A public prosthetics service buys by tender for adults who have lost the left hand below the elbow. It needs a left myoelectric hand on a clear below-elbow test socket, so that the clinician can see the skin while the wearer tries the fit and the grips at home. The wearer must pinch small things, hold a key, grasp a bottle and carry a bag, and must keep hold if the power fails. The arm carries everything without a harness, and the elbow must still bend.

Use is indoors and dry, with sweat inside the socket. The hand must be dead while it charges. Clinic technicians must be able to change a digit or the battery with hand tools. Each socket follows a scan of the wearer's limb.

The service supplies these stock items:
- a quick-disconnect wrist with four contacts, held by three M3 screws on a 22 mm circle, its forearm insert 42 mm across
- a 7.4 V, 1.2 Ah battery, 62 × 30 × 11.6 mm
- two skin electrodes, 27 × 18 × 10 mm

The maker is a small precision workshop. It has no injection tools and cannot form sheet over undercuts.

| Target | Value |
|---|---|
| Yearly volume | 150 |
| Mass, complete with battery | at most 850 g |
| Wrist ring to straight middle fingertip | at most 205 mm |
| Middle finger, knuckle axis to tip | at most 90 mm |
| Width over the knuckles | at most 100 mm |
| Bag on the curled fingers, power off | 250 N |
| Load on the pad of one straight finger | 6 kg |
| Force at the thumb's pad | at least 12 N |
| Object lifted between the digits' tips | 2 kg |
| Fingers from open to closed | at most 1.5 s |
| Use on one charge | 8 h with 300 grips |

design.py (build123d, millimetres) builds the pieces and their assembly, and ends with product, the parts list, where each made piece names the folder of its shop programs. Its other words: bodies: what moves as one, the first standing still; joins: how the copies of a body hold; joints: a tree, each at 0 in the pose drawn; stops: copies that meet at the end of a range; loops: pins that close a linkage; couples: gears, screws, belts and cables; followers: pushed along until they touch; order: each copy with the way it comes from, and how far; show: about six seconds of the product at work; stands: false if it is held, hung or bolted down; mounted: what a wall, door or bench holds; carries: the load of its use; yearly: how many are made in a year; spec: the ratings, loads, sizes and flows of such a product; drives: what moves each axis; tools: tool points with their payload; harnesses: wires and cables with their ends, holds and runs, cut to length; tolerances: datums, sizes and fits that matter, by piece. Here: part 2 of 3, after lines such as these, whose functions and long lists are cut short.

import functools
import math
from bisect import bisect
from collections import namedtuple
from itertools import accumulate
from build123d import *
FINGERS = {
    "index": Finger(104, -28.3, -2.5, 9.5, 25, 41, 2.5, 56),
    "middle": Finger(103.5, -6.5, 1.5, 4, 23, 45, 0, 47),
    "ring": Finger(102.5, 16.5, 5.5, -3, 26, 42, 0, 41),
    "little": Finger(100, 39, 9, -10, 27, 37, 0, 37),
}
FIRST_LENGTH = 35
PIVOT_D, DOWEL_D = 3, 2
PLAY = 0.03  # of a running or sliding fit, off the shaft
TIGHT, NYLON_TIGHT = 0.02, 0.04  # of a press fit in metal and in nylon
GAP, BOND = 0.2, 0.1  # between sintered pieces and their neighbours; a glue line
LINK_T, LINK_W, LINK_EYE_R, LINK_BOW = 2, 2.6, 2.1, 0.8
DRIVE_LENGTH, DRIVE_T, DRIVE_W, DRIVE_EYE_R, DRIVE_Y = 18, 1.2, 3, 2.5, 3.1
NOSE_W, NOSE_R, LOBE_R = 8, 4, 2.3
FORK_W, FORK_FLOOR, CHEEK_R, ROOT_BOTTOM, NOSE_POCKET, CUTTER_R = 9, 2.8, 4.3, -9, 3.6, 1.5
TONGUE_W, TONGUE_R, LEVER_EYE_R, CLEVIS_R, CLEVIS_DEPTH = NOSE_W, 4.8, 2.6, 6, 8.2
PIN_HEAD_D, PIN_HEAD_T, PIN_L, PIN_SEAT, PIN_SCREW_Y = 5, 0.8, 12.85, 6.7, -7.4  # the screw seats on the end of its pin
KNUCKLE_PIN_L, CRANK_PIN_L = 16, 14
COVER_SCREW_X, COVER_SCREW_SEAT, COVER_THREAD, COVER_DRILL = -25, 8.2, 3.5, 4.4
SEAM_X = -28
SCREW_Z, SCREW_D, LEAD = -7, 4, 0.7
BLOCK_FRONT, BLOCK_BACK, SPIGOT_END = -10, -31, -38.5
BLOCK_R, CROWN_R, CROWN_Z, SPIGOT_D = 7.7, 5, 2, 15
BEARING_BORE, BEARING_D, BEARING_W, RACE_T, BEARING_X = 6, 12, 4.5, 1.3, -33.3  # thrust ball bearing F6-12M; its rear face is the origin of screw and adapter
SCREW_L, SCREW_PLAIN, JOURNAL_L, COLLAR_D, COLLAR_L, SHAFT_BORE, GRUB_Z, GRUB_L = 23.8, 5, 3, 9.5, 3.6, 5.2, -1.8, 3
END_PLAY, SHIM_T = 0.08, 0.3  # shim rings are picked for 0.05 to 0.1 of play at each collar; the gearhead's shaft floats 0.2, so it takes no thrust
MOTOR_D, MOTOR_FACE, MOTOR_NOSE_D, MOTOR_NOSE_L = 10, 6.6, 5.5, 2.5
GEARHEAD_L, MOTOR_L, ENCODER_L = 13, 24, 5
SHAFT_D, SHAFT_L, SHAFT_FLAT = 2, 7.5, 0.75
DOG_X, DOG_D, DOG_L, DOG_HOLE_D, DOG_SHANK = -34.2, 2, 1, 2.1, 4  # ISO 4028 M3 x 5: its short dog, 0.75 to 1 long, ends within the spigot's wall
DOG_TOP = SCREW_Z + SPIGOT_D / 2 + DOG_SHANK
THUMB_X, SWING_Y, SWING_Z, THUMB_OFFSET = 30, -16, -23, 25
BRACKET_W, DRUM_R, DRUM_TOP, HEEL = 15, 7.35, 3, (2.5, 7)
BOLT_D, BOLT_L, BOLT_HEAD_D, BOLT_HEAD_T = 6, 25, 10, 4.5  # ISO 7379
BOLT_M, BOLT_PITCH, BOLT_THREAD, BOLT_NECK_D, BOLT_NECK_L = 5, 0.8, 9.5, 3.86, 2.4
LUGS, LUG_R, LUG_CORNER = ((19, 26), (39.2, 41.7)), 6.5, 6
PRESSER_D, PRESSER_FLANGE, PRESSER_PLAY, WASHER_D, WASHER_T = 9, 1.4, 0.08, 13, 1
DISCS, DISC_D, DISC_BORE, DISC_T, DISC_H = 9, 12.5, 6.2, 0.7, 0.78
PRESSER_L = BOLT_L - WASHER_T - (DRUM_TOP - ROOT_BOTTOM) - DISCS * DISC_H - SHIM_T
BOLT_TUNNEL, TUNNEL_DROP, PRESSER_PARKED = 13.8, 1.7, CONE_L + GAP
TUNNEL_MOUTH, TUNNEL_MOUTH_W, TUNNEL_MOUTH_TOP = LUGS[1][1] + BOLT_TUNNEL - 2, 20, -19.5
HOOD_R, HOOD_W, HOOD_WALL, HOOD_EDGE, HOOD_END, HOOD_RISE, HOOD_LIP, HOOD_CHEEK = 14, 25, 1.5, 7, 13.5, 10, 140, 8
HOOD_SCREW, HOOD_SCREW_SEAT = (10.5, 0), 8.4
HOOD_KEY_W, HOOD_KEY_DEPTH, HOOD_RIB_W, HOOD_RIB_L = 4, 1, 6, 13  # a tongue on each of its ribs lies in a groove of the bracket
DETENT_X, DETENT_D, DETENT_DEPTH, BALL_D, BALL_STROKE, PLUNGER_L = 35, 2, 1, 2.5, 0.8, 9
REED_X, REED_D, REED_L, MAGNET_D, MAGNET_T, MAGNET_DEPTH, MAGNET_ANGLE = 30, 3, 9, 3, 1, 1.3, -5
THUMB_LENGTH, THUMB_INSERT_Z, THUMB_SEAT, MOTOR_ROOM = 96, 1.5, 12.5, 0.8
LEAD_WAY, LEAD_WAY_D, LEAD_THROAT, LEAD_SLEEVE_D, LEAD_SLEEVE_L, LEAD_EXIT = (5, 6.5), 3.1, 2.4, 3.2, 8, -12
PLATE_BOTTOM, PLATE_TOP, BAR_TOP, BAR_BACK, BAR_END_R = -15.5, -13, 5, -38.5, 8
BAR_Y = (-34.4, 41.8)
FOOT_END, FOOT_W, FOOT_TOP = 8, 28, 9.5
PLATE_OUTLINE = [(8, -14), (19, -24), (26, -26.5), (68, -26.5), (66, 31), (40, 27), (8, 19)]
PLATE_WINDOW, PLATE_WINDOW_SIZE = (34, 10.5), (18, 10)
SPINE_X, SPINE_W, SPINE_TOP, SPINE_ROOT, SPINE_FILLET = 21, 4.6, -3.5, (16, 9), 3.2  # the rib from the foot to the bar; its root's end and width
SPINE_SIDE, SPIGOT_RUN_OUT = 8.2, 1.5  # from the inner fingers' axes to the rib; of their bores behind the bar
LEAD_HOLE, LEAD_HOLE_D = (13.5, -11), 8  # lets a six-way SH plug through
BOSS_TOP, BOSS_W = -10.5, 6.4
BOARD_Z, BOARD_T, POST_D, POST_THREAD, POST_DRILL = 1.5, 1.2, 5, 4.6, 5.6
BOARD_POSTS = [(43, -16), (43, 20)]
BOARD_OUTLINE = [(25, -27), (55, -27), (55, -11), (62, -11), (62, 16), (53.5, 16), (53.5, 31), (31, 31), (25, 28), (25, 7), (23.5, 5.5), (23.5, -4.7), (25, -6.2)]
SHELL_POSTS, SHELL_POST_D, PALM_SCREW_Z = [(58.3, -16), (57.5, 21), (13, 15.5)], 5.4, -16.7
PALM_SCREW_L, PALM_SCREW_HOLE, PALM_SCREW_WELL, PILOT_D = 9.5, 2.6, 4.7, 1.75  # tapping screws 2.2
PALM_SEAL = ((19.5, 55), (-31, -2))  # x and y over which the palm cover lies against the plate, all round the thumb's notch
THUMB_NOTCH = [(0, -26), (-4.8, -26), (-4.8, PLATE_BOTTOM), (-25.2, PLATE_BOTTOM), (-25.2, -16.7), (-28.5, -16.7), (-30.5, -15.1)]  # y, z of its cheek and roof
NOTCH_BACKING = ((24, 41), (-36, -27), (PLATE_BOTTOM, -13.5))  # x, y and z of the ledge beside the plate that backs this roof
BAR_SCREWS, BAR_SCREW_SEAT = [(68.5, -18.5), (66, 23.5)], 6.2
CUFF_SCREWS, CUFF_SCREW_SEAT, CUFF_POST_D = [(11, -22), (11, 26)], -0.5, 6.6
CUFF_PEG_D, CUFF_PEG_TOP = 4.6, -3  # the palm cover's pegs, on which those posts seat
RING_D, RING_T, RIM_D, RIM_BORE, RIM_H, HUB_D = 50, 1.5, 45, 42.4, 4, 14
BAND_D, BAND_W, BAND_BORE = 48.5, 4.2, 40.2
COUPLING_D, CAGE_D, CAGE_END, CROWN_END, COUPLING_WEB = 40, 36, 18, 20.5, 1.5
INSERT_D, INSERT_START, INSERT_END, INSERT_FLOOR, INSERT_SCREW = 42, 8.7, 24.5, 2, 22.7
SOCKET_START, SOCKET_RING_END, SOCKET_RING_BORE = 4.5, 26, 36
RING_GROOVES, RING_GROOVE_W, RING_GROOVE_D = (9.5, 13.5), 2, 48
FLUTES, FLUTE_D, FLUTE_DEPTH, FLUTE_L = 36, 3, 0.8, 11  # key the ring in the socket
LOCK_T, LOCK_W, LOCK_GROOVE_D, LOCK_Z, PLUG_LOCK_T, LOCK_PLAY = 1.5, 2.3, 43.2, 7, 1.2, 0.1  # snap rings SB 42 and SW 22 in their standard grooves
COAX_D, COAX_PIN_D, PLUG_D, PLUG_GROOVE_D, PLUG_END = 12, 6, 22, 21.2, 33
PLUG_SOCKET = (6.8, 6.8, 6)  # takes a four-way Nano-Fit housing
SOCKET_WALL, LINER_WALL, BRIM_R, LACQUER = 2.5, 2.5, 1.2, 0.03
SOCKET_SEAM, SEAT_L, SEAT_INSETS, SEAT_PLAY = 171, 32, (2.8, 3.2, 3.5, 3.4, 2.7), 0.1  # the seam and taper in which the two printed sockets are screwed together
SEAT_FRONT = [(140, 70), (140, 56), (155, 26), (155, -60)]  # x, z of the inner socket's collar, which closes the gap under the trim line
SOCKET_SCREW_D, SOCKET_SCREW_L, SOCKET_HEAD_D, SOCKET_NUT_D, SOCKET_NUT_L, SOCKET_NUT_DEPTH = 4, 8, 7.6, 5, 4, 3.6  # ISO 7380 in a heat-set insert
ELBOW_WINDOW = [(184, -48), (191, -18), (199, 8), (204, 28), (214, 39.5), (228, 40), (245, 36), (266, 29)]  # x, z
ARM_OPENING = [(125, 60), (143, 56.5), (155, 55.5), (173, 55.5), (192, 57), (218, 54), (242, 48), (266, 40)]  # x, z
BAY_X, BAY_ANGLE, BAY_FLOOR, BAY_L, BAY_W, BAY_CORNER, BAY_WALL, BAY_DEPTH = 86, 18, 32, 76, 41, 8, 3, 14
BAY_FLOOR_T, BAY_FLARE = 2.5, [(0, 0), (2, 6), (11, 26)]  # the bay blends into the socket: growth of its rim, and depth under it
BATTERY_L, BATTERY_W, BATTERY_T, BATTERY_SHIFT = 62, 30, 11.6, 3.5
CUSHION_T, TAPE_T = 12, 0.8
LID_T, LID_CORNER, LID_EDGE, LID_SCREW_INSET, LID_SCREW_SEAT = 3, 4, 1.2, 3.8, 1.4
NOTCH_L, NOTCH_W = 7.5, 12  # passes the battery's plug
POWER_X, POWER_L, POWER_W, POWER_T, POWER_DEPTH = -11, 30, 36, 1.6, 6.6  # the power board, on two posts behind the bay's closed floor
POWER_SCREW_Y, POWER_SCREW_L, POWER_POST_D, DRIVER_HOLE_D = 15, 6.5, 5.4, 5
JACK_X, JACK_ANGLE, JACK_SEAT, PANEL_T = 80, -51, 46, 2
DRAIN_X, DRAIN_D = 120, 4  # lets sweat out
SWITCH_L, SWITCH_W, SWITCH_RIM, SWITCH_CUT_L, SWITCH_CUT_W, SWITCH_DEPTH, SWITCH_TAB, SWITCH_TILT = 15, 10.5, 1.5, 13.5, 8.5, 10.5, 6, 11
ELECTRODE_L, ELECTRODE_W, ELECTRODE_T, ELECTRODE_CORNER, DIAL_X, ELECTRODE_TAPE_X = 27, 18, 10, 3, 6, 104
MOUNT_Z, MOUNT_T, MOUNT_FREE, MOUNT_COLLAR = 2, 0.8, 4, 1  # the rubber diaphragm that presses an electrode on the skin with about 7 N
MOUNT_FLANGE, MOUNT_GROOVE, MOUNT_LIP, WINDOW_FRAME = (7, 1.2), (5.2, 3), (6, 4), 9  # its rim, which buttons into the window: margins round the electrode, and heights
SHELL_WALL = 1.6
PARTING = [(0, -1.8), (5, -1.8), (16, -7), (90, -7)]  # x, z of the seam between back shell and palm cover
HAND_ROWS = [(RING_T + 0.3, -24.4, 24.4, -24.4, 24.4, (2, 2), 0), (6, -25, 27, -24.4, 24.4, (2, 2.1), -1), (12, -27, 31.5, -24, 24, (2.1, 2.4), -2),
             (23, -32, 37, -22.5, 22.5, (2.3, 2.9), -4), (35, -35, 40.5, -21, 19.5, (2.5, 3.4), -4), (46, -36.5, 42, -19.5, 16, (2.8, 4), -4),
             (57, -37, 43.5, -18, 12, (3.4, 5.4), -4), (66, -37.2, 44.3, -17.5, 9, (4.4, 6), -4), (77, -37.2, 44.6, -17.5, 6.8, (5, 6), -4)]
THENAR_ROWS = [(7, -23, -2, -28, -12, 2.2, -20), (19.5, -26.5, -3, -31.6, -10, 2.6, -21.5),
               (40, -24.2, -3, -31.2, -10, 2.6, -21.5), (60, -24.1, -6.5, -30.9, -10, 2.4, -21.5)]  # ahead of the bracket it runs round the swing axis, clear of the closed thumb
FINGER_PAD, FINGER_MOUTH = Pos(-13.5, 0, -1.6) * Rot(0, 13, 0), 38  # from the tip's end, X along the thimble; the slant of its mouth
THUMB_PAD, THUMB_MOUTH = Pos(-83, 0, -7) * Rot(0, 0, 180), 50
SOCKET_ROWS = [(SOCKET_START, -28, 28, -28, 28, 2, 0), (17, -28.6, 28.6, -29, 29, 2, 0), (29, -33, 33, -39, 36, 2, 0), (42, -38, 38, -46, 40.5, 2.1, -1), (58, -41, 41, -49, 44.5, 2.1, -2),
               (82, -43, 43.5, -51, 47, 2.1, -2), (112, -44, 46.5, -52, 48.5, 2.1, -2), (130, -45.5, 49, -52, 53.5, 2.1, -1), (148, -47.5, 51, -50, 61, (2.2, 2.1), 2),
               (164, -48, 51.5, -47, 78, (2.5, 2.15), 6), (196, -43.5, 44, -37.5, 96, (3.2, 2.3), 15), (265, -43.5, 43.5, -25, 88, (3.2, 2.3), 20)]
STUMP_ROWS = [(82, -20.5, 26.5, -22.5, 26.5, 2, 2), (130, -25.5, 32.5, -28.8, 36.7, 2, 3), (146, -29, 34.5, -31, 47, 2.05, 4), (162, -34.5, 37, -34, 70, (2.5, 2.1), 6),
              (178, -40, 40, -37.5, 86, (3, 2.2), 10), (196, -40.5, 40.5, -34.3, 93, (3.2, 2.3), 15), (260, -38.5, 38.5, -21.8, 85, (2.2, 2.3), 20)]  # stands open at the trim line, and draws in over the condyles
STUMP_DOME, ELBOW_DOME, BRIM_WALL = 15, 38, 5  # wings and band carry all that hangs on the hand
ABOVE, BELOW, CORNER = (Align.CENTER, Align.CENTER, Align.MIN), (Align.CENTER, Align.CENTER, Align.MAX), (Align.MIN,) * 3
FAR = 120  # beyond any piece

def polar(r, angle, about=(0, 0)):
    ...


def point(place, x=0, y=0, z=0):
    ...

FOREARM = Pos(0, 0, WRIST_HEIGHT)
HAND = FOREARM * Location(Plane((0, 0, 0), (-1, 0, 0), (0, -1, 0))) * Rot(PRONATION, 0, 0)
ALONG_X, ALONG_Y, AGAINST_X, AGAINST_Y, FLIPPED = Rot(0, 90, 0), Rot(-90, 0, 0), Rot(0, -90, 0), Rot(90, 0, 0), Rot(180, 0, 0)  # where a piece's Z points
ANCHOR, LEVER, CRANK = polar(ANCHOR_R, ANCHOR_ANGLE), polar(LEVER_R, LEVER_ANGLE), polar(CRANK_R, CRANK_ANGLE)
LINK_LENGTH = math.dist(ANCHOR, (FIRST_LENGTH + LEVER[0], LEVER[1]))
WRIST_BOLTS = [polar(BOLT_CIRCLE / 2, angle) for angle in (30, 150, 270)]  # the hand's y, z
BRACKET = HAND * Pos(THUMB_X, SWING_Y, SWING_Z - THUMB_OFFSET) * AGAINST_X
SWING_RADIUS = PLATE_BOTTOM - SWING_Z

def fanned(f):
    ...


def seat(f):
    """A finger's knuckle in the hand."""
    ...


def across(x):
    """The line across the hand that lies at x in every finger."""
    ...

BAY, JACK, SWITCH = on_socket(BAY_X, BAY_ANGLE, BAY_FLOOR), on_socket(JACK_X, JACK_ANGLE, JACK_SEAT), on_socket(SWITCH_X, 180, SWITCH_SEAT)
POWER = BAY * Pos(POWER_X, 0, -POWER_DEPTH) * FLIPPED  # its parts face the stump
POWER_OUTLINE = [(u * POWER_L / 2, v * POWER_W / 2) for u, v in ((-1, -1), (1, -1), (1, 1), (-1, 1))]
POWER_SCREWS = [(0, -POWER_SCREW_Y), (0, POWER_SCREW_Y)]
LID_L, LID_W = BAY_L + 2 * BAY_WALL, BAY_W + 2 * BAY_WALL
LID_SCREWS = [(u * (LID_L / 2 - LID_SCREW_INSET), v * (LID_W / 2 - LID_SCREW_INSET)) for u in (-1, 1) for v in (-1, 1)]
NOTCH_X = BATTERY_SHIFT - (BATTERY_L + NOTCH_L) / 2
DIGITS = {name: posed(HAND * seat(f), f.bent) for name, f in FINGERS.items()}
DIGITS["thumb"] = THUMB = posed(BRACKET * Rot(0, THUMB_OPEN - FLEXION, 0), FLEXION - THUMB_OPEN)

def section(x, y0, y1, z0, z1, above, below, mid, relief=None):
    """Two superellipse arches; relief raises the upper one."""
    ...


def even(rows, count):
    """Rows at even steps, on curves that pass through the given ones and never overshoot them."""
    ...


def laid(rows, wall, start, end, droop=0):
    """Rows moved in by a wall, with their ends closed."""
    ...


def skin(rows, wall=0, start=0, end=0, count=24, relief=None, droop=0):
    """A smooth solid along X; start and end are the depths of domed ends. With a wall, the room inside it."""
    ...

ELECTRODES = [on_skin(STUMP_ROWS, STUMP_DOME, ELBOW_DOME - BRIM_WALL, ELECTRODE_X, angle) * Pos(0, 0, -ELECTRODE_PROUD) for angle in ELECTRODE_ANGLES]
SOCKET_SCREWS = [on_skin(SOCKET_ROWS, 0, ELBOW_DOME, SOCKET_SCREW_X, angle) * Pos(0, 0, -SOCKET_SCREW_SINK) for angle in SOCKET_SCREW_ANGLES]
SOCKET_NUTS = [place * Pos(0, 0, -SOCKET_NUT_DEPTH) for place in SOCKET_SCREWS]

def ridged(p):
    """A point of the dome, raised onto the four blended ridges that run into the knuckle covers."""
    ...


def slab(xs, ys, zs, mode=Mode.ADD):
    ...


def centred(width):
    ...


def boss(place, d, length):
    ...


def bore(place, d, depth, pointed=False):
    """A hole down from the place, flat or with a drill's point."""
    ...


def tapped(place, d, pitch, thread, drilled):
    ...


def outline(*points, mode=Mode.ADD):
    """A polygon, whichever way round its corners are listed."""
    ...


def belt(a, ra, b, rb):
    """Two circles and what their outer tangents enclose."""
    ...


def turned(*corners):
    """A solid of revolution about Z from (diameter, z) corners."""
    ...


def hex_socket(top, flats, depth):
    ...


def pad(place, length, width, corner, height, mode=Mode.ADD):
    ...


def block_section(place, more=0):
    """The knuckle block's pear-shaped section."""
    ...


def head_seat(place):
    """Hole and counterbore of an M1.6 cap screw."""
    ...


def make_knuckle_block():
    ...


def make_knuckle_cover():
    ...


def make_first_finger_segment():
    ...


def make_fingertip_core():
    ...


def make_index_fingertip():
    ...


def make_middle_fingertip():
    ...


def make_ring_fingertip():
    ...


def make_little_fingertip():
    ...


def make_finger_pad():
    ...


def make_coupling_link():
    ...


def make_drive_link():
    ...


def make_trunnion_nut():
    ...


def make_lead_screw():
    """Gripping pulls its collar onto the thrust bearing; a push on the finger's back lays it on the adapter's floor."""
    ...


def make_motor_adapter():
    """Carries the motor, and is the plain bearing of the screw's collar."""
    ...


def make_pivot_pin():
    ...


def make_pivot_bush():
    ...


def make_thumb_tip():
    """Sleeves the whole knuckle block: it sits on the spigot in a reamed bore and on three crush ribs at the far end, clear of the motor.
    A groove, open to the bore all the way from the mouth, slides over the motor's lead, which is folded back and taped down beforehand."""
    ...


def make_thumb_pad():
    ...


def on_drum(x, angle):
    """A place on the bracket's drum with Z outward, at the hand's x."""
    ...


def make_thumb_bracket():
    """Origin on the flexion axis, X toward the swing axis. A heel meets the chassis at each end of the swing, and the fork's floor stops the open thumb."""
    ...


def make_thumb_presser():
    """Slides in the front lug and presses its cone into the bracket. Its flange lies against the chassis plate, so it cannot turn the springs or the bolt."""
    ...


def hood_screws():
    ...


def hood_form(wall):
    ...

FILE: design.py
def make_thumb_hood():
    """Covers the flexion joint and the loop of the motor lead. Two tongues keep it from turning on its screws."""
    outside, inside = hood_form(0), hood_form(HOOD_WALL)
    with BuildPart() as room:
        add(inside)
        for width, start in ((HOOD_RIB_W, BRACKET_W / 2 + GAP), (HOOD_KEY_W - GAP, BRACKET_W / 2 - HOOD_KEY_DEPTH)):
            with Locations(*[place * Pos(0, 0, start) for place in hood_screws()]):
                Box(width, HOOD_RIB_L, HOOD_W, align=ABOVE, mode=Mode.SUBTRACT)
    with BuildPart() as hood:
        add(outside)
        add(room.part, mode=Mode.SUBTRACT)
        with BuildSketch(Plane.XZ):
            Circle(HOOD_CHEEK)
            outline(polar(HOOD_CHEEK, HOOD_LIP + 50), polar(HOOD_R - HOOD_WALL - 0.5, HOOD_LIP), polar(FAR / 2, HOOD_LIP), (HOOD_END, FAR / 2), (HOOD_END, -HOOD_CHEEK), (0, -HOOD_CHEEK))
        extrude(amount=FAR, both=True, mode=Mode.INTERSECT)
        for place in hood_screws():
            head_seat(place * Pos(0, 0, HOOD_SCREW_SEAT))
    return hood.part


# ======== Palm
def lug_section(x, more=0):
    with BuildSketch(Plane.YZ.offset(x)) as lug:
        with Locations((SWING_Y, PLATE_BOTTOM)):
            Rectangle(2 * (LUG_R + more), SWING_RADIUS + LUG_R + more, align=(Align.CENTER, Align.MAX))
        fillet(lug.vertices().group_by(Axis.Y)[0], LUG_CORNER + more)
    return lug.sketch


def make_chassis():
    with BuildPart() as chassis:
        with BuildSketch(Plane.XY.offset(PLATE_BOTTOM)):  # knuckle bar
            outline(*across(BLOCK_BACK), *across(BAR_BACK)[::-1])
        extrude(amount=BAR_TOP - PLATE_BOTTOM)
        with BuildSketch(Plane.YZ):
            with Locations((sum(BAR_Y) / 2, (BAR_TOP + PLATE_BOTTOM) / 2)):
                RectangleRounded(BAR_Y[1] - BAR_Y[0], BAR_TOP - PLATE_BOTTOM, BAR_END_R)
        extrude(amount=FAR, mode=Mode.INTERSECT)
        with BuildSketch(Plane.XY.offset(PLATE_BOTTOM)):  # plate
            outline(*PLATE_OUTLINE)
            with Locations(PLATE_WINDOW):
                RectangleRounded(*PLATE_WINDOW_SIZE, 2.5, mode=Mode.SUBTRACT)
            with Locations(LEAD_HOLE):
                Circle(LEAD_HOLE_D / 2, mode=Mode.SUBTRACT)
        extrude(amount=PLATE_TOP - PLATE_BOTTOM)
        with BuildSketch(Plane.XY.offset(PLATE_TOP)) as spine:
            half = [(RING_T, FOOT_W / 2), (FOOT_END, FOOT_W / 2), (FOOT_END, SPINE_ROOT[1] / 2), (SPINE_ROOT[0], SPINE_ROOT[1] / 2), (SPINE_X, SPINE_W / 2)]
            sides = [[(x, side * y) for x, y in half] + [tuple(point(fanned(FINGERS[name]), *at)[:2]) for at in ((BAR_BACK, -side * SPINE_SIDE), (BAR_BACK, 0), (DOG_X, 0))]
                     for name, side in (("ring", 1), ("middle", -1))]
            outline(*sides[0], *sides[1][::-1])
            fillet([spine.vertices().sort_by_distance(corner)[0] for side in sides for corner in side[2:6]], SPINE_FILLET)
        extrude(amount=SPINE_TOP - PLATE_TOP)
        slab((RING_T, FOOT_END), centred(FOOT_W), (PLATE_BOTTOM, FOOT_TOP))  # foot on the wrist plate
        for (y, z), d in [((0, 0), HUB_D)] + [(at, 3) for at in WRIST_BOLTS]:
            bore(Pos(FOOT_END, y, z) * ALONG_X, d, FOOT_END)
        tapped(Pos(FOOT_END, *WRIST_BOLTS[2]) * AGAINST_X, 3, 0.5, 1, 2)  # both holes run out in the rib
        bore(Pos(FOOT_END, 0, 0) * AGAINST_X, HUB_D, 1, pointed=True)
        for (start, end), d in zip(LUGS, (BOLT_M, PRESSER_D)):  # thumb lugs
            extrude(lug_section(start), end - start)
            bore(Pos(end, SWING_Y, SWING_Z) * ALONG_X, d, end - start)
        with BuildSketch(Plane.XY.offset(PLATE_TOP)):  # boss of plunger and reed switch
            belt((REED_X, SWING_Y), BOSS_W / 2, BOARD_POSTS[0], BOSS_W / 2)
        extrude(amount=BOSS_TOP - PLATE_TOP)
        for x, d in ((DETENT_X, 4), (REED_X, REED_D + 0.1)):
            bore(Pos(x, SWING_Y, BOSS_TOP), d, BOSS_TOP - PLATE_BOTTOM)
        for at in BOARD_POSTS:
            boss(Pos(*at, PLATE_TOP), POST_D, BOARD_Z - PLATE_TOP)
            tapped(Pos(*at, BOARD_Z), 2, 0.4, POST_THREAD, POST_DRILL)
        for at in SHELL_POSTS:
            bore(Pos(*at, PLATE_TOP), PALM_SCREW_HOLE, PLATE_TOP - PLATE_BOTTOM)
        for at in BAR_SCREWS:
            tapped(Pos(*at, BAR_TOP), 1.6, 0.35, COVER_THREAD, COVER_DRILL)
        for f in FINGERS.values():
            bore(seat(f) * Pos(0, 0, SCREW_Z) * ALONG_X, SPIGOT_D, SPIGOT_RUN_OUT - BAR_BACK, pointed=True)
            bore(seat(f) * Pos(DOG_X, 0, SCREW_Z) * FLIPPED, 3, 20)
    return chassis.part


def behind(x):
    """All that lies on the wrist's side of the line across the hand."""
    line = across(x)
    with BuildPart() as region:
        with BuildSketch():
            outline(*line, (-5, line[-1][1]), (-5, line[0][1]))
        extrude(amount=FAR / 2, both=True)
    return region.part


@functools.cache
def hand_room():
    return skin(HAND_ROWS, SHELL_WALL) & behind(BLOCK_BACK + GAP)


@functools.cache
def hand_skin():
    return skin(HAND_ROWS, count=28, relief=ridged) & behind(SEAM_X - GAP)


def hand_openings(room):
    add(room, mode=Mode.SUBTRACT)
    for f in FINGERS.values():
        extrude(block_section(seat(f) * Pos(BLOCK_BACK, 0, 0), GAP), 5, mode=Mode.SUBTRACT)


def make_back_shell():
    with BuildPart() as room:
        add(hand_room())
        for at in SHELL_POSTS:
            bore(Pos(*at, PLATE_TOP) * FLIPPED, SHELL_POST_D, FAR)
        for at in BAR_SCREWS:
            bore(Pos(*at, BAR_TOP) * FLIPPED, SHELL_POST_D, FAR)
        for at in CUFF_SCREWS:
            bore(Pos(*at, -FAR / 2) * FLIPPED, CUFF_POST_D, FAR)
    with BuildPart() as shell:
        add(hand_skin())
        hand_openings(room.part)
        with BuildSketch(Plane.XZ):
            outline(*PARTING, (FAR, -FAR), (0, -FAR))
        extrude(amount=FAR, both=True, mode=Mode.SUBTRACT)
        for at in SHELL_POSTS:
            boss(Pos(*at, PLATE_TOP), SHELL_POST_D, -PLATE_TOP)
            bore(Pos(*at, PLATE_TOP) * FLIPPED, PILOT_D, 8)
        for at in BAR_SCREWS:
            head_seat(Pos(*at, BAR_SCREW_SEAT))
        for at in CUFF_SCREWS:
            bore(Pos(*at, CUFF_PEG_TOP), CUFF_PEG_D + 2 * GAP, FAR)
            bore(Pos(*at, CUFF_SCREW_SEAT), PALM_SCREW_HOLE, FAR)
            bore(Pos(*at, CUFF_SCREW_SEAT) * FLIPPED, PALM_SCREW_WELL, FAR)
        bore(seat(FINGERS["index"]) * Pos(DOG_X, 0, DOG_TOP + 0.3), 4, 3)  # clears the index finger's set screw
    return shell.part


def make_palm_cover():
    with BuildPart() as room:
        add(hand_room())
        slab(*PALM_SEAL, (-FAR, PLATE_BOTTOM), Mode.SUBTRACT)
        slab(*NOTCH_BACKING, Mode.SUBTRACT)
        for at in CUFF_SCREWS:
            bore(Pos(*at, FAR / 2), CUFF_POST_D, FAR)
    with BuildPart() as cover:
        add(hand_skin())
        add(skin(THENAR_ROWS, start=9, end=10))
        hand_openings(room.part)
        with BuildSketch(Plane.XZ):
            outline(*[(x, z - GAP) for x, z in PARTING], (FAR, FAR), (0, FAR))
        extrude(amount=FAR, both=True, mode=Mode.SUBTRACT)
        extrude(lug_section(LUGS[0][0] - 0.4, 0.4), THUMB_X - ROOT_BOTTOM + PRESSER_L + PRESSER_PARKED - LUGS[0][0] + 0.8, mode=Mode.SUBTRACT)
        with BuildSketch(Plane.YZ.offset(LUGS[0][1] - 0.3)):  # the bracket's swing
            outline(*THUMB_NOTCH, (-FAR, THUMB_NOTCH[-1][1]), (-FAR, -FAR), (THUMB_NOTCH[0][0], -FAR))
        extrude(amount=LUGS[1][0] - LUGS[0][1] + 0.6, mode=Mode.SUBTRACT)
        with BuildSketch(Plane.YZ.offset(LUGS[0][1])):  # room for the bolt's end, open toward the plate
            belt((SWING_Y, SWING_Z), BOLT_D / 2, (SWING_Y, PLATE_BOTTOM), BOLT_D / 2)
        extrude(amount=-BOLT_THREAD - 1, mode=Mode.SUBTRACT)
        for at in CUFF_SCREWS:
            boss(Pos(*at, CUFF_PEG_TOP) * FLIPPED, CUFF_PEG_D, 5)
            bore(Pos(*at, CUFF_SCREW_SEAT), PILOT_D, PALM_SCREW_L + 0.8)
        bore(Pos(*LEAD_HOLE, PLATE_BOTTOM), LEAD_HOLE_D, FAR)
        for at, depth in zip(SHELL_POSTS, (1.8, 1.8, 4.4)):
            boss(Pos(*at, PLATE_BOTTOM) * FLIPPED, 7, depth)
            bore(Pos(*at, PLATE_BOTTOM), PALM_SCREW_HOLE, FAR)
            bore(Pos(*at, PALM_SCREW_Z), PALM_SCREW_WELL, FAR)
        bore(Pos(LUGS[1][1], SWING_Y, SWING_Z) * AGAINST_X, DISC_D + 0.6, BOLT_TUNNEL)
        bore(Pos(TUNNEL_MOUTH, SWING_Y, SWING_Z - TUNNEL_DROP) * AGAINST_X, DISC_D + 0.6, BOLT_TUNNEL)  # the springs' way in
        slab((TUNNEL_MOUTH, TUNNEL_MOUTH + BOLT_TUNNEL), [SWING_Y + y for y in centred(TUNNEL_MOUTH_W)], (-FAR, TUNNEL_MOUTH_TOP), Mode.SUBTRACT)  # its blunt rim
        bore(Pos(LUGS[1][1], SWING_Y, SWING_Z) * AGAINST_X, BOLT_HEAD_D + 0.6, 2 * BOLT_TUNNEL)
    return cover.part


def bare_board(corners, holes, d, thickness):
    with BuildPart() as board:
        with BuildSketch() as plan:
            outline(*corners)
            fillet(plan.vertices(), 1)
            with Locations(*holes):
                Circle(d / 2, mode=Mode.SUBTRACT)
        extrude(amount=thickness)
    return board.part


def make_main_board():
    return bare_board(BOARD_OUTLINE, BOARD_POSTS, 2.2, BOARD_T)


# ======== Wrist: Z along the forearm toward the elbow, X out of the hand's back
def make_wrist_plate():
    hub = HUB_D - PLAY
    with BuildPart() as plate:
        turned((COAX_D + 0.1, 0), (RING_D, 0), (RING_D, -RING_T), (RIM_D, -RING_T), (RIM_D, -RIM_H), (RIM_BORE, -RIM_H), (RIM_BORE, -RING_T),
               (hub, -RING_T), (hub, 0.3 - RIM_H), (hub - 0.6, -RIM_H), (COAX_D + 0.1, -RIM_H))
        with Locations(*[(z, y) for y, z in WRIST_BOLTS]):
            Hole(1.7)
    return plate.part


def make_wrist_band():
    with BuildPart() as band:
        turned((BAND_BORE, 0), (BAND_D, 0), (BAND_D, BAND_W - 0.5), (BAND_D - 1, BAND_W), (BAND_BORE + 0.8, BAND_W), (BAND_BORE, BAND_W - 0.4))
    return band.part


def flutes():
    """Their axes on the ring's end; the one at the set screw is left out."""
    return [(*polar((RING_D + FLUTE_D) / 2 - FLUTE_DEPTH, 90 + 360 * k / FLUTES), SOCKET_RING_END) for k in range(1, FLUTES)]


def make_socket_ring():
    keys = [corner for z in RING_GROOVES for corner in ((RING_D, z), (RING_GROOVE_D, z), (RING_GROOVE_D, z + RING_GROOVE_W), (RING_D, z + RING_GROOVE_W))]
    groove = LOCK_Z + LOCK_T + LOCK_PLAY
    with BuildPart() as ring:
        turned((INSERT_D + 0.8, SOCKET_START), (RING_D, SOCKET_START), *keys, (RING_D, SOCKET_RING_END), (SOCKET_RING_BORE, SOCKET_RING_END), (SOCKET_RING_BORE, INSERT_END), (INSERT_D, INSERT_END),
               (INSERT_D, groove), (LOCK_GROOVE_D, groove), (LOCK_GROOVE_D, LOCK_Z), (INSERT_D, LOCK_Z), (INSERT_D, SOCKET_START + 0.4))
        for at in flutes():
            bore(Pos(*at), FLUTE_D, FLUTE_L)
        bore(Pos(0, RING_D / 2, INSERT_SCREW) * ALONG_Y, 3, 5)
    return ring.part


# ======== Socket
@functools.cache
def socket_skin(wall=0):
    return skin(SOCKET_ROWS, wall, end=ELBOW_DOME, count=52)


def socket_seat(play=0):
    """The taper between the two sockets: their skin, drawn in so that it widens all the way to the seam."""
    wires = []
    for k, inset in enumerate(SEAT_INSETS):
        x = SOCKET_SEAM - SEAT_L * (1 - k / (len(SEAT_INSETS) - 1))
        wires.append(section(x, *min(even(laid(SOCKET_ROWS, inset + play, 0, ELBOW_DOME), 20000), key=lambda r: abs(r[0] - x))[1:]))
    return Solid.make_loft(wires)


def trim_brim():
    for line, z in ((ELBOW_WINDOW, -FAR), (ARM_OPENING, FAR)):
        with BuildSketch(Plane.XZ.offset(-FAR / 2)) as side:
            with BuildLine():
                Spline(*line)
                Polyline(line[-1], (line[-1][0], z), (line[0][0], z), line[0])
            make_face()
        extrude(side.sketch, FAR, mode=Mode.SUBTRACT)

def make_outer_socket():
    with BuildPart() as hollow:
        add(socket_skin(SOCKET_WALL))
        split(bisect_by=Plane.YZ.offset(SOCKET_RING_END))
        split(bisect_by=Plane.YZ.offset(SOCKET_SEAM - SEAT_L), keep=Keep.BOTTOM)
        with Locations(BAY * Pos(LID_L / 2, 0, -BAY_FLOOR_T)):  # flat back of the battery bay
            Box(FAR, FAR, FAR, align=(Align.MAX, Align.CENTER, Align.MIN), mode=Mode.SUBTRACT)
    with BuildPart() as socket:
        add(socket_skin())
        split(bisect_by=Plane.YZ.offset(SOCKET_SEAM - 2 * GAP), keep=Keep.BOTTOM)
        for more, depth in BAY_FLARE:
            with BuildSketch(Plane(BAY * Pos(0, 0, BAY_DEPTH - depth))):
                RectangleRounded(LID_L + 2 * more, LID_W + 2 * more, LID_CORNER + more)
        loft()
        add(hollow.part, mode=Mode.SUBTRACT)
        add(socket_seat(), mode=Mode.SUBTRACT)
        trim_brim()
        fillet(socket.faces().filter_by(GeomType.EXTRUSION).edges().sort_by(SortBy.LENGTH)[-2:], BRIM_R / 2)
        bore(Pos(SOCKET_RING_END, 0, 0) * ALONG_X, RING_D + 2 * GAP, FAR)
        bore(Pos(INSERT_SCREW, 0, 0) * AGAINST_Y, 3.6, FAR)
        pad(BAY, BAY_L, BAY_W, BAY_CORNER, BAY_DEPTH, Mode.SUBTRACT)  # battery bay
        pad(BAY * Pos(0, 0, BAY_DEPTH), LID_L + 2 * GAP, LID_W + 2 * GAP, LID_CORNER + GAP, LID_T, Mode.SUBTRACT)
        pad(BAY * Pos(NOTCH_X, 0, 0), NOTCH_L, NOTCH_W, 2, -BAY_FLOOR_T, Mode.SUBTRACT)
        for at in LID_SCREWS:
            bore(BAY * Pos(*at, BAY_DEPTH), PILOT_D, POWER_SCREW_L - LID_SCREW_SEAT + 0.7)
        for at in POWER_SCREWS:  # posts of the power board, and holes for the driver in the far wall
            boss(POWER * Pos(*at) * FLIPPED, POWER_POST_D, POWER_DEPTH - BAY_FLOOR_T)
            bore(POWER * Pos(*at), PILOT_D, POWER_SCREW_L - POWER_T + 0.5)
            bore(POWER * Pos(*at) * FLIPPED, DRIVER_HOLE_D, FAR)
        for place in SOCKET_SCREWS:
            bore(place, SOCKET_SCREW_D + GAP, 2 * SOCKET_WALL)
            bore(place * FLIPPED, SOCKET_HEAD_D + 2 * GAP, SOCKET_WALL)
        bore(Pos(DRAIN_X, 0, 0), DRAIN_D, FAR)
        boss(JACK * Pos(0, 0, -PANEL_T), 17, PANEL_T + 1.2)
        bore(JACK * FLIPPED, 13, 10)
        bore(JACK, 8.2, PANEL_T)
        pad(SWITCH * Pos(0, 0, -4), SWITCH_L + 6, SWITCH_W + 6, 3, 4)  # seat of the switch
        pad(SWITCH, SWITCH_L + 1, SWITCH_W + 1, 1, 5, Mode.SUBTRACT)
        pad(SWITCH * Pos(0, 0, -1.2), SWITCH_L + 1.5, SWITCH_W, 1, -5, Mode.SUBTRACT)
        pad(SWITCH, SWITCH_CUT_L, SWITCH_CUT_W, 0.2, -5, Mode.SUBTRACT)
        for place in ELECTRODES:  # reach the gain dials
            bore(place * Pos(DIAL_X, 0, 0) * FLIPPED, 4, FAR)
    return socket.part


def round_electrode(place, margin, height, mode=Mode.ADD):
    pad(place, ELECTRODE_L + 2 * margin, ELECTRODE_W + 2 * margin, ELECTRODE_CORNER + margin, height, mode)


def stump_skin(wall=0):
    return skin(STUMP_ROWS, -wall, start=STUMP_DOME, end=ELBOW_DOME - BRIM_WALL, count=48)


def make_inner_socket():  # printed like the outer one
    """The arm passes its open brim; two wings over the condyles and the band above the point of the elbow then hang the prosthesis on it."""
    with BuildPart() as cup:
        add(stump_skin(LINER_WALL))
        split(bisect_by=Plane.YZ.offset(SEAT_FRONT[-1][0] + 1), keep=Keep.BOTTOM)
        for place in ELECTRODES:
            round_electrode(place * Pos(0, 0, MOUNT_Z + MOUNT_GROOVE[1]), WINDOW_FRAME, -12)
    with BuildPart() as liner:
        add(socket_skin())
        split(bisect_by=Plane.YZ.offset(SOCKET_SEAM))
        add(socket_seat(SEAT_PLAY))
        with BuildSketch(Plane.XZ):
            outline(*SEAT_FRONT, (0, -FAR), (0, FAR))
        extrude(amount=FAR, both=True, mode=Mode.SUBTRACT)
        add(cup.part)
        add(stump_skin(), mode=Mode.SUBTRACT)
        trim_brim()
        fillet(liner.faces().filter_by(GeomType.EXTRUSION).edges(), BRIM_R)
        for place in SOCKET_NUTS:
            bore(place, SOCKET_NUT_D, SOCKET_SCREW_L - SOCKET_NUT_DEPTH + 0.7)
            bore(place * FLIPPED, SOCKET_NUT_D + 0.6, SOCKET_WALL)
        for place in ELECTRODES:  # rebate, window and the lip's room
            round_electrode(place * Pos(0, 0, MOUNT_Z + MOUNT_FLANGE[1]), MOUNT_FLANGE[0] + GAP, -12, Mode.SUBTRACT)
            round_electrode(place * Pos(0, 0, MOUNT_Z), *MOUNT_GROOVE, Mode.SUBTRACT)
            round_electrode(place * Pos(0, 0, MOUNT_Z + MOUNT_GROOVE[1]), MOUNT_LIP[0] + 2 * GAP, 12, Mode.SUBTRACT)
    return liner.part


def make_electrode_mount():
    """Bonded to its electrode; the two button into the inner socket from the stump's side, and push out again."""
    with BuildPart() as mount:
        for margin, height in (MOUNT_FLANGE, MOUNT_GROOVE):
            round_electrode(Pos(), margin, height)
        round_electrode(Pos(0, 0, MOUNT_GROOVE[1]), MOUNT_LIP[0], MOUNT_LIP[1] - MOUNT_GROOVE[1])
        chamfer(mount.faces().sort_by(Axis.Z)[-1].edges(), 0.7)
        round_electrode(Pos(0, 0, MOUNT_T), MOUNT_FREE, FAR, Mode.SUBTRACT)
        round_electrode(Pos(), MOUNT_COLLAR, MOUNT_LIP[1])
        round_electrode(Pos(), 0, FAR, Mode.SUBTRACT)
    return mount.part


def make_power_board():
    return bare_board(POWER_OUTLINE, POWER_SCREWS, 2.5, POWER_T)


def make_battery_cushion():
    with BuildPart() as cushion:
        with BuildSketch():
            RectangleRounded(BAY_L, BAY_W, BAY_CORNER)
            with Locations((BATTERY_SHIFT, 0)):
                RectangleRounded(BATTERY_L, BATTERY_W, 1.5, mode=Mode.SUBTRACT)
            with Locations((NOTCH_X + 2, 0)):
                RectangleRounded(NOTCH_L + 4, NOTCH_W, 2, mode=Mode.SUBTRACT)  # for the leads
        extrude(amount=CUSHION_T)
    return cushion.part


def make_battery_lid():
    with BuildPart() as lid:
        pad(Pos(), LID_L, LID_W, LID_CORNER, LID_T)
        fillet(lid.faces().sort_by(Axis.Z)[-1].edges(), LID_EDGE)
        with Locations(*[(*at, LID_T) for at in LID_SCREWS]):
            CounterBoreHole(PALM_SCREW_HOLE / 2, PALM_SCREW_WELL / 2, LID_T - LID_SCREW_SEAT)
    return lid.part


# ======== Bought units
def make_battery_tape():
    with BuildPart() as tape:
        pad(Pos(), BATTERY_L, BATTERY_W, 1.5, TAPE_T)
    return tape.part


def make_gear_motor():
    """Planetary head, motor and encoder; the mounting face is at z = 0."""
    seams = [corner for z in (-GEARHEAD_L, -GEARHEAD_L - MOTOR_L) for corner in ((MOTOR_D, z + 0.2), (MOTOR_D - 0.4, z), (MOTOR_D, z - 0.2))]
    end = -GEARHEAD_L - MOTOR_L - ENCODER_L
    with BuildPart() as motor:
        turned((0, -3), (SHAFT_D, -3), (SHAFT_D, MOTOR_NOSE_L), (MOTOR_NOSE_D, MOTOR_NOSE_L), (MOTOR_NOSE_D, 0), (MOTOR_D, 0), *seams, (MOTOR_D, end), (0, end))
    return motor.part


def make_gear_motor_shaft():
    with BuildPart() as shaft:
        boss(Pos(0, 0, -2.9), SHAFT_D - 0.01, SHAFT_L + 2.9)
        slab((-SHAFT_D, -SHAFT_FLAT), centred(SHAFT_D), (MOTOR_NOSE_L + 0.8, SHAFT_L), Mode.SUBTRACT)
    return shaft.part


def plain_ring(inside, outside, width, gap=0):
    with BuildPart() as ring:
        turned((inside, 0), (outside, 0), (outside, width), (inside, width))
        if gap:
            slab((0, outside), centred(gap), (0, width), Mode.SUBTRACT)
    return ring.part


def make_bearing_shaft_washer():
    """With the caged balls."""
    d, cage = BEARING_D - 0.2, BEARING_W - RACE_T
    with BuildPart() as washer:
        turned((BEARING_BORE, 0), (d, 0), (d, RACE_T), (d - 0.8, RACE_T), (d - 0.8, cage), (BEARING_BORE + 1, cage), (BEARING_BORE + 1, RACE_T), (BEARING_BORE, RACE_T))
    return washer.part


def make_bearing_housing_washer():
    return plain_ring(BEARING_BORE + 0.2, BEARING_D, RACE_T)


def make_thrust_washer():
    return plain_ring(BOLT_D + 0.1, WASHER_D, WASHER_T)


def make_grommet():
    panel, flange = PLATE_TOP - PLATE_BOTTOM, LEAD_HOLE_D + 2
    with BuildPart() as grommet:
        turned((2, -1), (flange, -1), (flange, 0), (LEAD_HOLE_D, 0), (LEAD_HOLE_D, panel), (flange, panel), (flange, panel + 1), (2, panel + 1))
    return grommet.part


def crown(z, height):
    with Locations((0, 0, z)), PolarLocations(CAGE_D / 2 - 1.9, 24):
        Box(3, 2, height, align=ABOVE)


def make_wrist_coupling():
    with BuildPart() as coupling:
        turned((COAX_D, 0), (COUPLING_D, 0), (COUPLING_D, BAND_W - 0.4), (COUPLING_D - 0.8, BAND_W), (CAGE_D, BAND_W), (CAGE_D, CAGE_END), (COAX_D, CAGE_END))
        crown(CAGE_END, CROWN_END - CAGE_END)
        with Locations((0, 0, 12)), PolarLocations(CAGE_D / 2, 18):  # windows of the ball retainer
            Box(2.4, 3, 4, mode=Mode.SUBTRACT)
        with Locations((0, 0, 12)), PolarLocations(CAGE_D / 2 - 1.45, 18):
            Sphere(1.4, rotation=(0, 90, 0))
        for y, z in WRIST_BOLTS:
            bore(Pos(z, y, COUPLING_WEB), 3.4, COUPLING_WEB)
            bore(Pos(z, y, COUPLING_WEB) * FLIPPED, 6, CAGE_END)
    return coupling.part


def make_coupling_insert():
    floor = INSERT_END - INSERT_FLOOR
    with BuildPart() as insert:
        turned((CAGE_D + 0.8, INSERT_START), (INSERT_D - 2 * PLAY, INSERT_START), (INSERT_D - 2 * PLAY, INSERT_END - 0.6), (INSERT_D - 1.2, INSERT_END), (PLUG_D, INSERT_END), (PLUG_D, floor),
               (CAGE_D + 0.06, floor), (CAGE_D + 0.06, INSERT_START + 0.5))
        crown(CROWN_END, floor - CROWN_END)
    return insert.part


def make_insert_lock_ring():
    return plain_ring(LOCK_GROOVE_D - 2 * LOCK_W, LOCK_GROOVE_D, LOCK_T, gap=8)


def make_plug_lock_ring():
    return plain_ring(PLUG_GROOVE_D, PLUG_D + 2.8, PLUG_LOCK_T, gap=5)


def make_coaxial_socket():
    with BuildPart() as socket:
        turned((0, -RIM_H), (COAX_D + NYLON_TIGHT, -RIM_H), (COAX_D + NYLON_TIGHT, CAGE_END), (COAX_PIN_D + 0.04, CAGE_END), (COAX_PIN_D + 0.04, 2), (0, 2))
    return socket.part


def make_coaxial_plug():
    floor, groove = INSERT_END - INSERT_FLOOR, INSERT_END + PLUG_LOCK_T + LOCK_PLAY
    bands = [corner for z in (6, 9.5, 13) for corner in ((COAX_PIN_D, z), (COAX_PIN_D - 0.4, z + 0.3), (COAX_PIN_D, z + 0.6))]
    with BuildPart() as plug:
        turned((0, 2.5), (COAX_PIN_D - 1, 2.5), (COAX_PIN_D, 3), *bands, (COAX_PIN_D, floor - 1.5), (PLUG_D + 3, floor - 1.5), (PLUG_D + 3, floor), (PLUG_D + NYLON_TIGHT, floor), (PLUG_D + NYLON_TIGHT, INSERT_END),
               (PLUG_GROOVE_D, INSERT_END), (PLUG_GROOVE_D, groove), (PLUG_D, groove), (PLUG_D, PLUG_END), (0, PLUG_END))
        pad(Pos(0, 0, PLUG_END), *PLUG_SOCKET[:2], 0.3, -PLUG_SOCKET[2], Mode.SUBTRACT)
    return plug.part


def make_battery():
    with BuildPart() as battery:
        Box(BATTERY_L, BATTERY_W, BATTERY_T, align=ABOVE)
        fillet(battery.edges(), 1.5)
    return battery.part


def make_electrode():
    with BuildPart() as electrode:
        round_electrode(Pos(0, 0, 0.6), 0, ELECTRODE_T - 0.6)
        chamfer(electrode.faces().sort_by(Axis.Z)[-1].edges(), 1)
        for x in (-9, 0, 9):  # skin contacts
            pad(Pos(x, 0, 0), 5, 12, 1.5, 0.6)
        bore(Pos(DIAL_X, 0, ELECTRODE_T), 5, 0.6)  # gain dial
    return electrode.part


def make_charge_jack():
    with BuildPart() as jack:
        turned((0, -13), (6.5, -13), (6.5, -8), (8, -8), (8, 0), (10, 0), (10, 1.6), (9.2, 2), (5.7, 2), (5.7, -7), (2, -7), (2, 0.5), (0, 0.5))
    return jack.part


def make_jack_nut():
    with BuildPart() as nut:
        with BuildSketch():
            RegularPolygon(6.5, 6, major_radius=False)
            Circle(4, mode=Mode.SUBTRACT)
        extrude(amount=4)
    return nut.part


def make_power_switch():
    with BuildPart() as housing:
        pad(Pos(), SWITCH_L, SWITCH_W, 1, SWITCH_RIM)
        Box(SWITCH_CUT_L - 0.3, SWITCH_CUT_W - 0.3, SWITCH_DEPTH, align=BELOW)
        with BuildSketch(Plane.XZ):  # snap wedges
            end = SWITCH_CUT_L / 2 - 0.2
            outline((end, -0.8), (end + 0.75, -2.4), (end, -6.8))
            mirror(about=Plane.YZ)
        extrude(amount=1.9, both=True)
        slab(centred(SWITCH_CUT_L - 2.3), centred(SWITCH_CUT_W - 1.7), (-4, 5), Mode.SUBTRACT)
        with Locations(Pos(0, 0, SWITCH_RIM / 2) * ALONG_Y):
            Cylinder(0.65, SWITCH_CUT_W - 0.8, mode=Mode.SUBTRACT)
        with Locations((0, 0, -SWITCH_DEPTH), (5, 0, -SWITCH_DEPTH)):
            Box(0.8, 2.8, SWITCH_TAB, align=BELOW)
    return housing.part


def make_switch_rocker():
    r = SWITCH_CUT_L / 2 - 1.3
    rise = 1.05 + r * math.tan(math.radians(SWITCH_TILT))
    with BuildPart() as level:
        with BuildSketch(Plane.XZ):
            Circle(r)
            outline((0, 1.05), (r, rise), (r, -2), (-r, -2), (-r, rise), mode=Mode.INTERSECT)
        extrude(amount=SWITCH_CUT_W / 2 - 1, both=True)
        with Locations(ALONG_Y):
            Cylinder(0.6, SWITCH_CUT_W - 0.9)
    with BuildPart() as rocker:
        with Locations(Pos(0, 0, SWITCH_RIM / 2) * Rot(0, -SWITCH_TILT, 0)):
            add(level.part)
    return rocker.part


def make_plunger_body():
    with BuildPart() as body:
        turned((0, -PLUNGER_L), (3.4, -PLUNGER_L), (4, 0.3 - PLUNGER_L), (4, -0.3), (3.4, 0), (2.46, 0), (2.46, -0.15), (2.6, -0.15), (2.6, -5.5), (0, -5.5))
        slab(centred(8), centred(0.6), (-PLUNGER_L, 0.7 - PLUNGER_L), Mode.SUBTRACT)
    return body.part


def make_plunger_ball():
    with BuildPart() as ball:
        with Locations((0, 0, BALL_STROKE - BALL_D / 2)):
            Sphere(BALL_D / 2)
    return ball.part


def dowel(d, length):
    with BuildPart() as pin:
        Cylinder(d / 2, length, align=ABOVE)
        chamfer(pin.edges().filter_by(GeomType.CIRCLE), 0.2)
    return pin.part


def screw(d, length, head, flats):
    """head: its (diameter, z) corners, from the shank to the top."""
    with BuildPart() as body:
        turned((0, -length), (0.76 * d, -length), (d, 0.12 * d - length), *head, (0, head[-1][1]))
        hex_socket(head[-1][1], flats, 0.4 * d)
    return body.part


def cap_screw(d, length, head_d, flats):
    return screw(d, length, [(d, 0), (head_d, 0), (head_d, 0.9 * d), (head_d - 0.15 * d, d)], flats)


def make_socket_screw():
    return screw(SOCKET_SCREW_D, SOCKET_SCREW_L, [(SOCKET_SCREW_D, 0), (SOCKET_HEAD_D, 0), (SOCKET_HEAD_D, 0.33), (6.9, 0.88), (5.2, 1.7), (3.1, 2.2)], 2.5)


def make_socket_insert():
    with BuildPart() as insert:
        turned((SOCKET_SCREW_D, 0), (SOCKET_NUT_D, 0), (SOCKET_NUT_D, -SOCKET_NUT_L), (SOCKET_SCREW_D, -SOCKET_NUT_L))
    return insert.part


def make_shim_ring():
    return plain_ring(BEARING_BORE, BEARING_D - 0.1, SHIM_T)  # DIN 988 6 x 12


def make_digit_screw():
    shoulder = -DOG_SHANK
    with BuildPart() as body:
        turned((0, shoulder - DOG_L), (DOG_D, shoulder - DOG_L), (DOG_D, shoulder), (2.6, shoulder), (3, shoulder + 0.2), (3, 0), (0, 0))
        hex_socket(0, 1.5, 2)
    return body.part


def make_disc_spring():
    """DIN 2093 A 12.5, as fitted: 1.0 high when free."""
    rise = DISC_H - DISC_T
    with BuildPart() as disc:
        turned((DISC_BORE, 0), (DISC_D, rise), (DISC_D, DISC_H), (DISC_BORE, DISC_T))
    return disc.part


def tapping_screw(length):
    with BuildPart() as body:
        turned((0, -length), (0.4, -length), (2.2, 1.8 - length), (2.2, 0), (4.2, 0), (4.2, 1), (2.8, 1.8), (0, 1.8))
        for turn in (0, 90):
            with Locations(Pos(0, 0, 1.8) * Rot(0, 0, turn)):
                Box(2.2, 0.5, 1, align=BELOW, mode=Mode.SUBTRACT)
    return body.part


def make_thumb_bolt():
    d, neck = BOLT_D - PLAY, -BOLT_L - BOLT_NECK_L
    return screw(BOLT_M, BOLT_L + BOLT_THREAD, [(BOLT_M, neck), (BOLT_NECK_D, neck), (BOLT_NECK_D, -BOLT_L), (d, -BOLT_L), (d, 0), (BOLT_HEAD_D, 0),
                                                (BOLT_HEAD_D, BOLT_HEAD_T - 0.3), (BOLT_HEAD_D - 0.6, BOLT_HEAD_T)], 3)


BALL_Z = SWING_Z + DRUM_R + BALL_D / 2  # on the drum, just short of the opposed notch
WRIST, STUMP = HAND * AGAINST_X, FOREARM * ALONG_X

if __name__ == "__main__":
    digits = list(DIGITS.values())
    fingers = digits[:4]
    pivots = [d.first * Pos(FIRST_LENGTH, 0, 0) for d in fingers]
    eyes = [d.block for d in digits] + [d.tip for d in fingers]
    under_head = HAND * Pos(LUGS[0][1] + BOLT_L, SWING_Y, SWING_Z) * AGAINST_X

    def copies(piece, places):
        return [place * piece for place in places]

    assembly = Compound(children=[
        FOREARM * make_outer_socket(),  # Outer socket-1
        FOREARM * make_inner_socket(),  # Inner socket-1
        *copies(make_socket_insert(), [FOREARM * place for place in SOCKET_NUTS]),  # Socket insert
        *copies(make_socket_screw(), [FOREARM * place for place in SOCKET_SCREWS]),  # Socket screw
        FOREARM * POWER * make_power_board(),  # Power board-1
        *copies(tapping_screw(POWER_SCREW_L), [FOREARM * POWER * Pos(*at, POWER_T) for at in POWER_SCREWS]),  # Power board screw
        *copies(make_electrode_mount(), [FOREARM * place * Pos(0, 0, MOUNT_Z) for place in ELECTRODES]),  # Electrode mount
        *copies(make_electrode(), [FOREARM * place for place in ELECTRODES]),  # Electrode
        FOREARM * BAY * Pos(BATTERY_SHIFT, 0, 0) * make_battery_tape(),  # Battery tape-1
        FOREARM * BAY * Pos(BATTERY_SHIFT, 0, TAPE_T) * make_battery(),  # Battery-1
        FOREARM * BAY * Pos(0, 0, BAY_DEPTH) * make_battery_lid(),  # Battery lid-1
        *copies(tapping_screw(POWER_SCREW_L), [FOREARM * BAY * Pos(*at, BAY_DEPTH + LID_SCREW_SEAT) for at in LID_SCREWS]),  # Lid screw
        FOREARM * BAY * make_battery_cushion(),  # Battery cushion-1
        FOREARM * JACK * make_charge_jack(),  # Charge jack-1
        FOREARM * JACK * Pos(0, 0, -PANEL_T - 2 * LACQUER) * FLIPPED * make_jack_nut(),  # Jack nut-1
        FOREARM * SWITCH * make_power_switch(),  # Power switch-1
        FOREARM * SWITCH * make_switch_rocker(),  # Switch rocker-1
        STUMP * make_socket_ring(),  # Socket ring-1
        STUMP * make_coupling_insert(),  # Coupling insert-1
        STUMP * Pos(0, 0, LOCK_Z + LOCK_PLAY) * make_insert_lock_ring(),  # Insert lock ring-1
        STUMP * Pos(0, INSERT_D / 2 - PLAY + 5, INSERT_SCREW) * ALONG_Y * screw(3, 5, [(3, 0)], 1.5),  # Insert screw-1
        STUMP * make_coaxial_plug(),  # Coaxial plug-1
        STUMP * Pos(0, 0, INSERT_END) * make_plug_lock_ring(),  # Plug lock ring-1
        WRIST * make_wrist_coupling(),  # Wrist coupling-1
        WRIST * make_coaxial_socket(),  # Coaxial socket-1
        WRIST * make_wrist_band(),  # Wrist band-1
        WRIST * make_wrist_plate(),  # Wrist plate-1
        *copies(cap_screw(3, 8, 5.5, 2.5), [WRIST * Pos(z, y, COUPLING_WEB) for y, z in WRIST_BOLTS]),  # Wrist screw
        HAND * make_chassis(),  # Chassis-1
        HAND * make_back_shell(),  # Back shell-1
        HAND * make_palm_cover(),  # Palm cover-1
        *copies(tapping_screw(PALM_SCREW_L), [HAND * Pos(*at, PALM_SCREW_Z) * FLIPPED for at in SHELL_POSTS] + [HAND * Pos(*at, CUFF_SCREW_SEAT) for at in CUFF_SCREWS]),  # Palm screw
        HAND * Pos(0, 0, BOARD_Z) * make_main_board(),  # Main board-1
        *copies(cap_screw(2, 5, 3.8, 1.5), [HAND * Pos(*at, BOARD_Z + BOARD_T) for at in BOARD_POSTS]),  # Board screw
        *copies(make_knuckle_block(), [d.block for d in digits]),  # Knuckle block
        *copies(make_pivot_bush(), [eye * side * Pos(0, 0, NOSE_W / 2) for eye in eyes for side in (ALONG_Y, AGAINST_Y)]),  # Pivot bush
        *copies(make_gear_motor(), [d.screw * Pos(0, 0, -MOTOR_FACE) for d in fingers]),  # Gear motor
        *copies(make_gear_motor_shaft(), [d.screw * Pos(0, 0, -MOTOR_FACE) for d in fingers]),  # Gear motor shaft
        THUMB.screw * Pos(0, 0, -MOTOR_FACE) * make_gear_motor(),  # Thumb motor-1
        THUMB.screw * Pos(0, 0, -MOTOR_FACE) * make_gear_motor_shaft(),  # Thumb motor shaft-1
        *copies(make_motor_adapter(), [d.screw for d in digits]),  # Motor adapter
        *copies(make_lead_screw(), [d.screw for d in digits]),  # Lead screw
        *copies(screw(2, GRUB_L, [(2, 0)], 0.9), [d.screw * Pos(-SHAFT_FLAT - GRUB_L, 0, GRUB_Z) * AGAINST_X for d in digits]),  # Shaft set screw
        *copies(make_bearing_shaft_washer(), [d.screw for d in digits]),  # Bearing shaft washer
        *copies(make_bearing_housing_washer(), [d.screw * Pos(0, 0, BEARING_W - RACE_T) for d in digits]),  # Bearing housing washer
        *copies(make_shim_ring(), [d.screw * Pos(0, 0, BEARING_W) for d in digits]),  # Bearing shim
        *copies(make_trunnion_nut(), [d.nut * ALONG_Y for d in digits]),  # Trunnion nut
        *copies(make_drive_link(), [d.drive * side * Pos(0, 0, DRIVE_Y) for d in digits for side in (ALONG_Y, AGAINST_Y)]),  # Drive link
        *copies(dowel(DOWEL_D, CRANK_PIN_L), [d.first * Pos(CRANK[0], -CRANK_PIN_L / 2, CRANK[1]) * ALONG_Y for d in digits]),  # Crank pin
        *copies(make_pivot_pin(), [place * Pos(0, PIN_SEAT, 0) * ALONG_Y for place in pivots]),  # Pivot pin
        *copies(screw(2, 5, [(2, -1.24), (4.48, 0)], 1.3), [place * Pos(0, PIN_SCREW_Y, 0) * AGAINST_Y for place in pivots]),  # Pivot screw
        *copies(dowel(PIVOT_D, KNUCKLE_PIN_L), [d.first * Pos(0, -KNUCKLE_PIN_L / 2, 0) * ALONG_Y for d in digits]),  # Knuckle pin
        *copies(cap_screw(1.6, 4, 3, 1.5), [d.block * Pos(COVER_SCREW_X, 0, COVER_SCREW_SEAT) for d in digits] + [BRACKET * place * Pos(0, 0, HOOD_SCREW_SEAT) for place in hood_screws()] + [HAND * Pos(*at, BAR_SCREW_SEAT) for at in BAR_SCREWS]),  # Cover screw
        *copies(make_digit_screw(), [d.block * Pos(DOG_X, 0, DOG_TOP) for d in digits]),  # Digit screw
        *copies(make_knuckle_cover(), [d.block for d in fingers]),  # Knuckle cover
        *copies(make_first_finger_segment(), [d.first for d in fingers]),  # First finger segment
        *copies(make_coupling_link(), [d.link * Pos(0, LINK_T / 2, 0) * AGAINST_Y for d in fingers]),  # Coupling link
        *copies(dowel(DOWEL_D, NOSE_W), [d.link * Pos(0, -NOSE_W / 2, 0) * ALONG_Y for d in fingers]),  # Anchor pin
        *copies(dowel(DOWEL_D, TONGUE_W), [d.link * Pos(LINK_LENGTH, -TONGUE_W / 2, 0) * ALONG_Y for d in fingers]),  # Lever pin
        *copies(make_fingertip_core(), [d.tip for d in fingers]),  # Fingertip core
        DIGITS["index"].tip * make_index_fingertip(),  # Index fingertip-1
        DIGITS["middle"].tip * make_middle_fingertip(),  # Middle fingertip-1
        DIGITS["ring"].tip * make_ring_fingertip(),  # Ring fingertip-1
        DIGITS["little"].tip * make_little_fingertip(),  # Little fingertip-1
        *copies(make_finger_pad(), [DIGITS[name].tip * Pos(f.tip, f.hook, 0) * FINGER_PAD for name, f in FINGERS.items()]),  # Finger pad
        THUMB.block * Pos(LEAD_EXIT, *LEAD_WAY) * AGAINST_X * plain_ring(2, LEAD_SLEEVE_D, LEAD_SLEEVE_L),  # Lead sleeve-1
        HAND * Pos(*LEAD_HOLE, PLATE_BOTTOM) * make_grommet(),  # Grommet-1
        THUMB.block * make_thumb_tip(),  # Thumb tip-1
        THUMB.block * Pos(DOG_X, 0, THUMB_INSERT_Z) * plain_ring(3, 4, 4),  # Threaded insert-1
        THUMB.block * THUMB_PAD * make_thumb_pad(),  # Thumb pad-1
        BRACKET * make_thumb_bracket(),  # Thumb bracket-1
        BRACKET * make_thumb_hood(),  # Thumb hood-1
        HAND * Pos(LUGS[0][1], SWING_Y, SWING_Z) * ALONG_X * make_thrust_washer(),  # Thrust washer-1
        under_head * Pos(0, 0, SHIM_T + DISCS * DISC_H) * make_thumb_presser(),  # Thumb presser-1
        *copies(make_disc_spring(), [under_head * Pos(0, 0, SHIM_T + (n + n % 2) * DISC_H) * Rot(180 * n, 0, 0) for n in range(DISCS)]),  # Disc spring
        under_head * make_shim_ring(),  # Brake shim-1
        under_head * FLIPPED * make_thumb_bolt(),  # Thumb bolt-1
        HAND * Pos(DETENT_X, SWING_Y, PLATE_BOTTOM) * FLIPPED * make_plunger_body(),  # Plunger body-1
        HAND * Pos(DETENT_X, SWING_Y, BALL_Z + BALL_STROKE - BALL_D / 2) * FLIPPED * make_plunger_ball(),  # Plunger ball-1
        BRACKET * on_drum(REED_X, MAGNET_ANGLE) * Pos(0, 0, -MAGNET_DEPTH) * dowel(MAGNET_D, MAGNET_T),  # Magnet-1
        HAND * Pos(REED_X, SWING_Y, PLATE_BOTTOM + GAP) * dowel(REED_D, REED_L),  # Reed switch-1
    ])


# ======== Product
def made(name, material, finish, *threads):
    return {name: {"folder": name.lower().replace(" ", "_"), "material": material, "finish": finish, **({"threads": list(threads)} if threads else {})}}
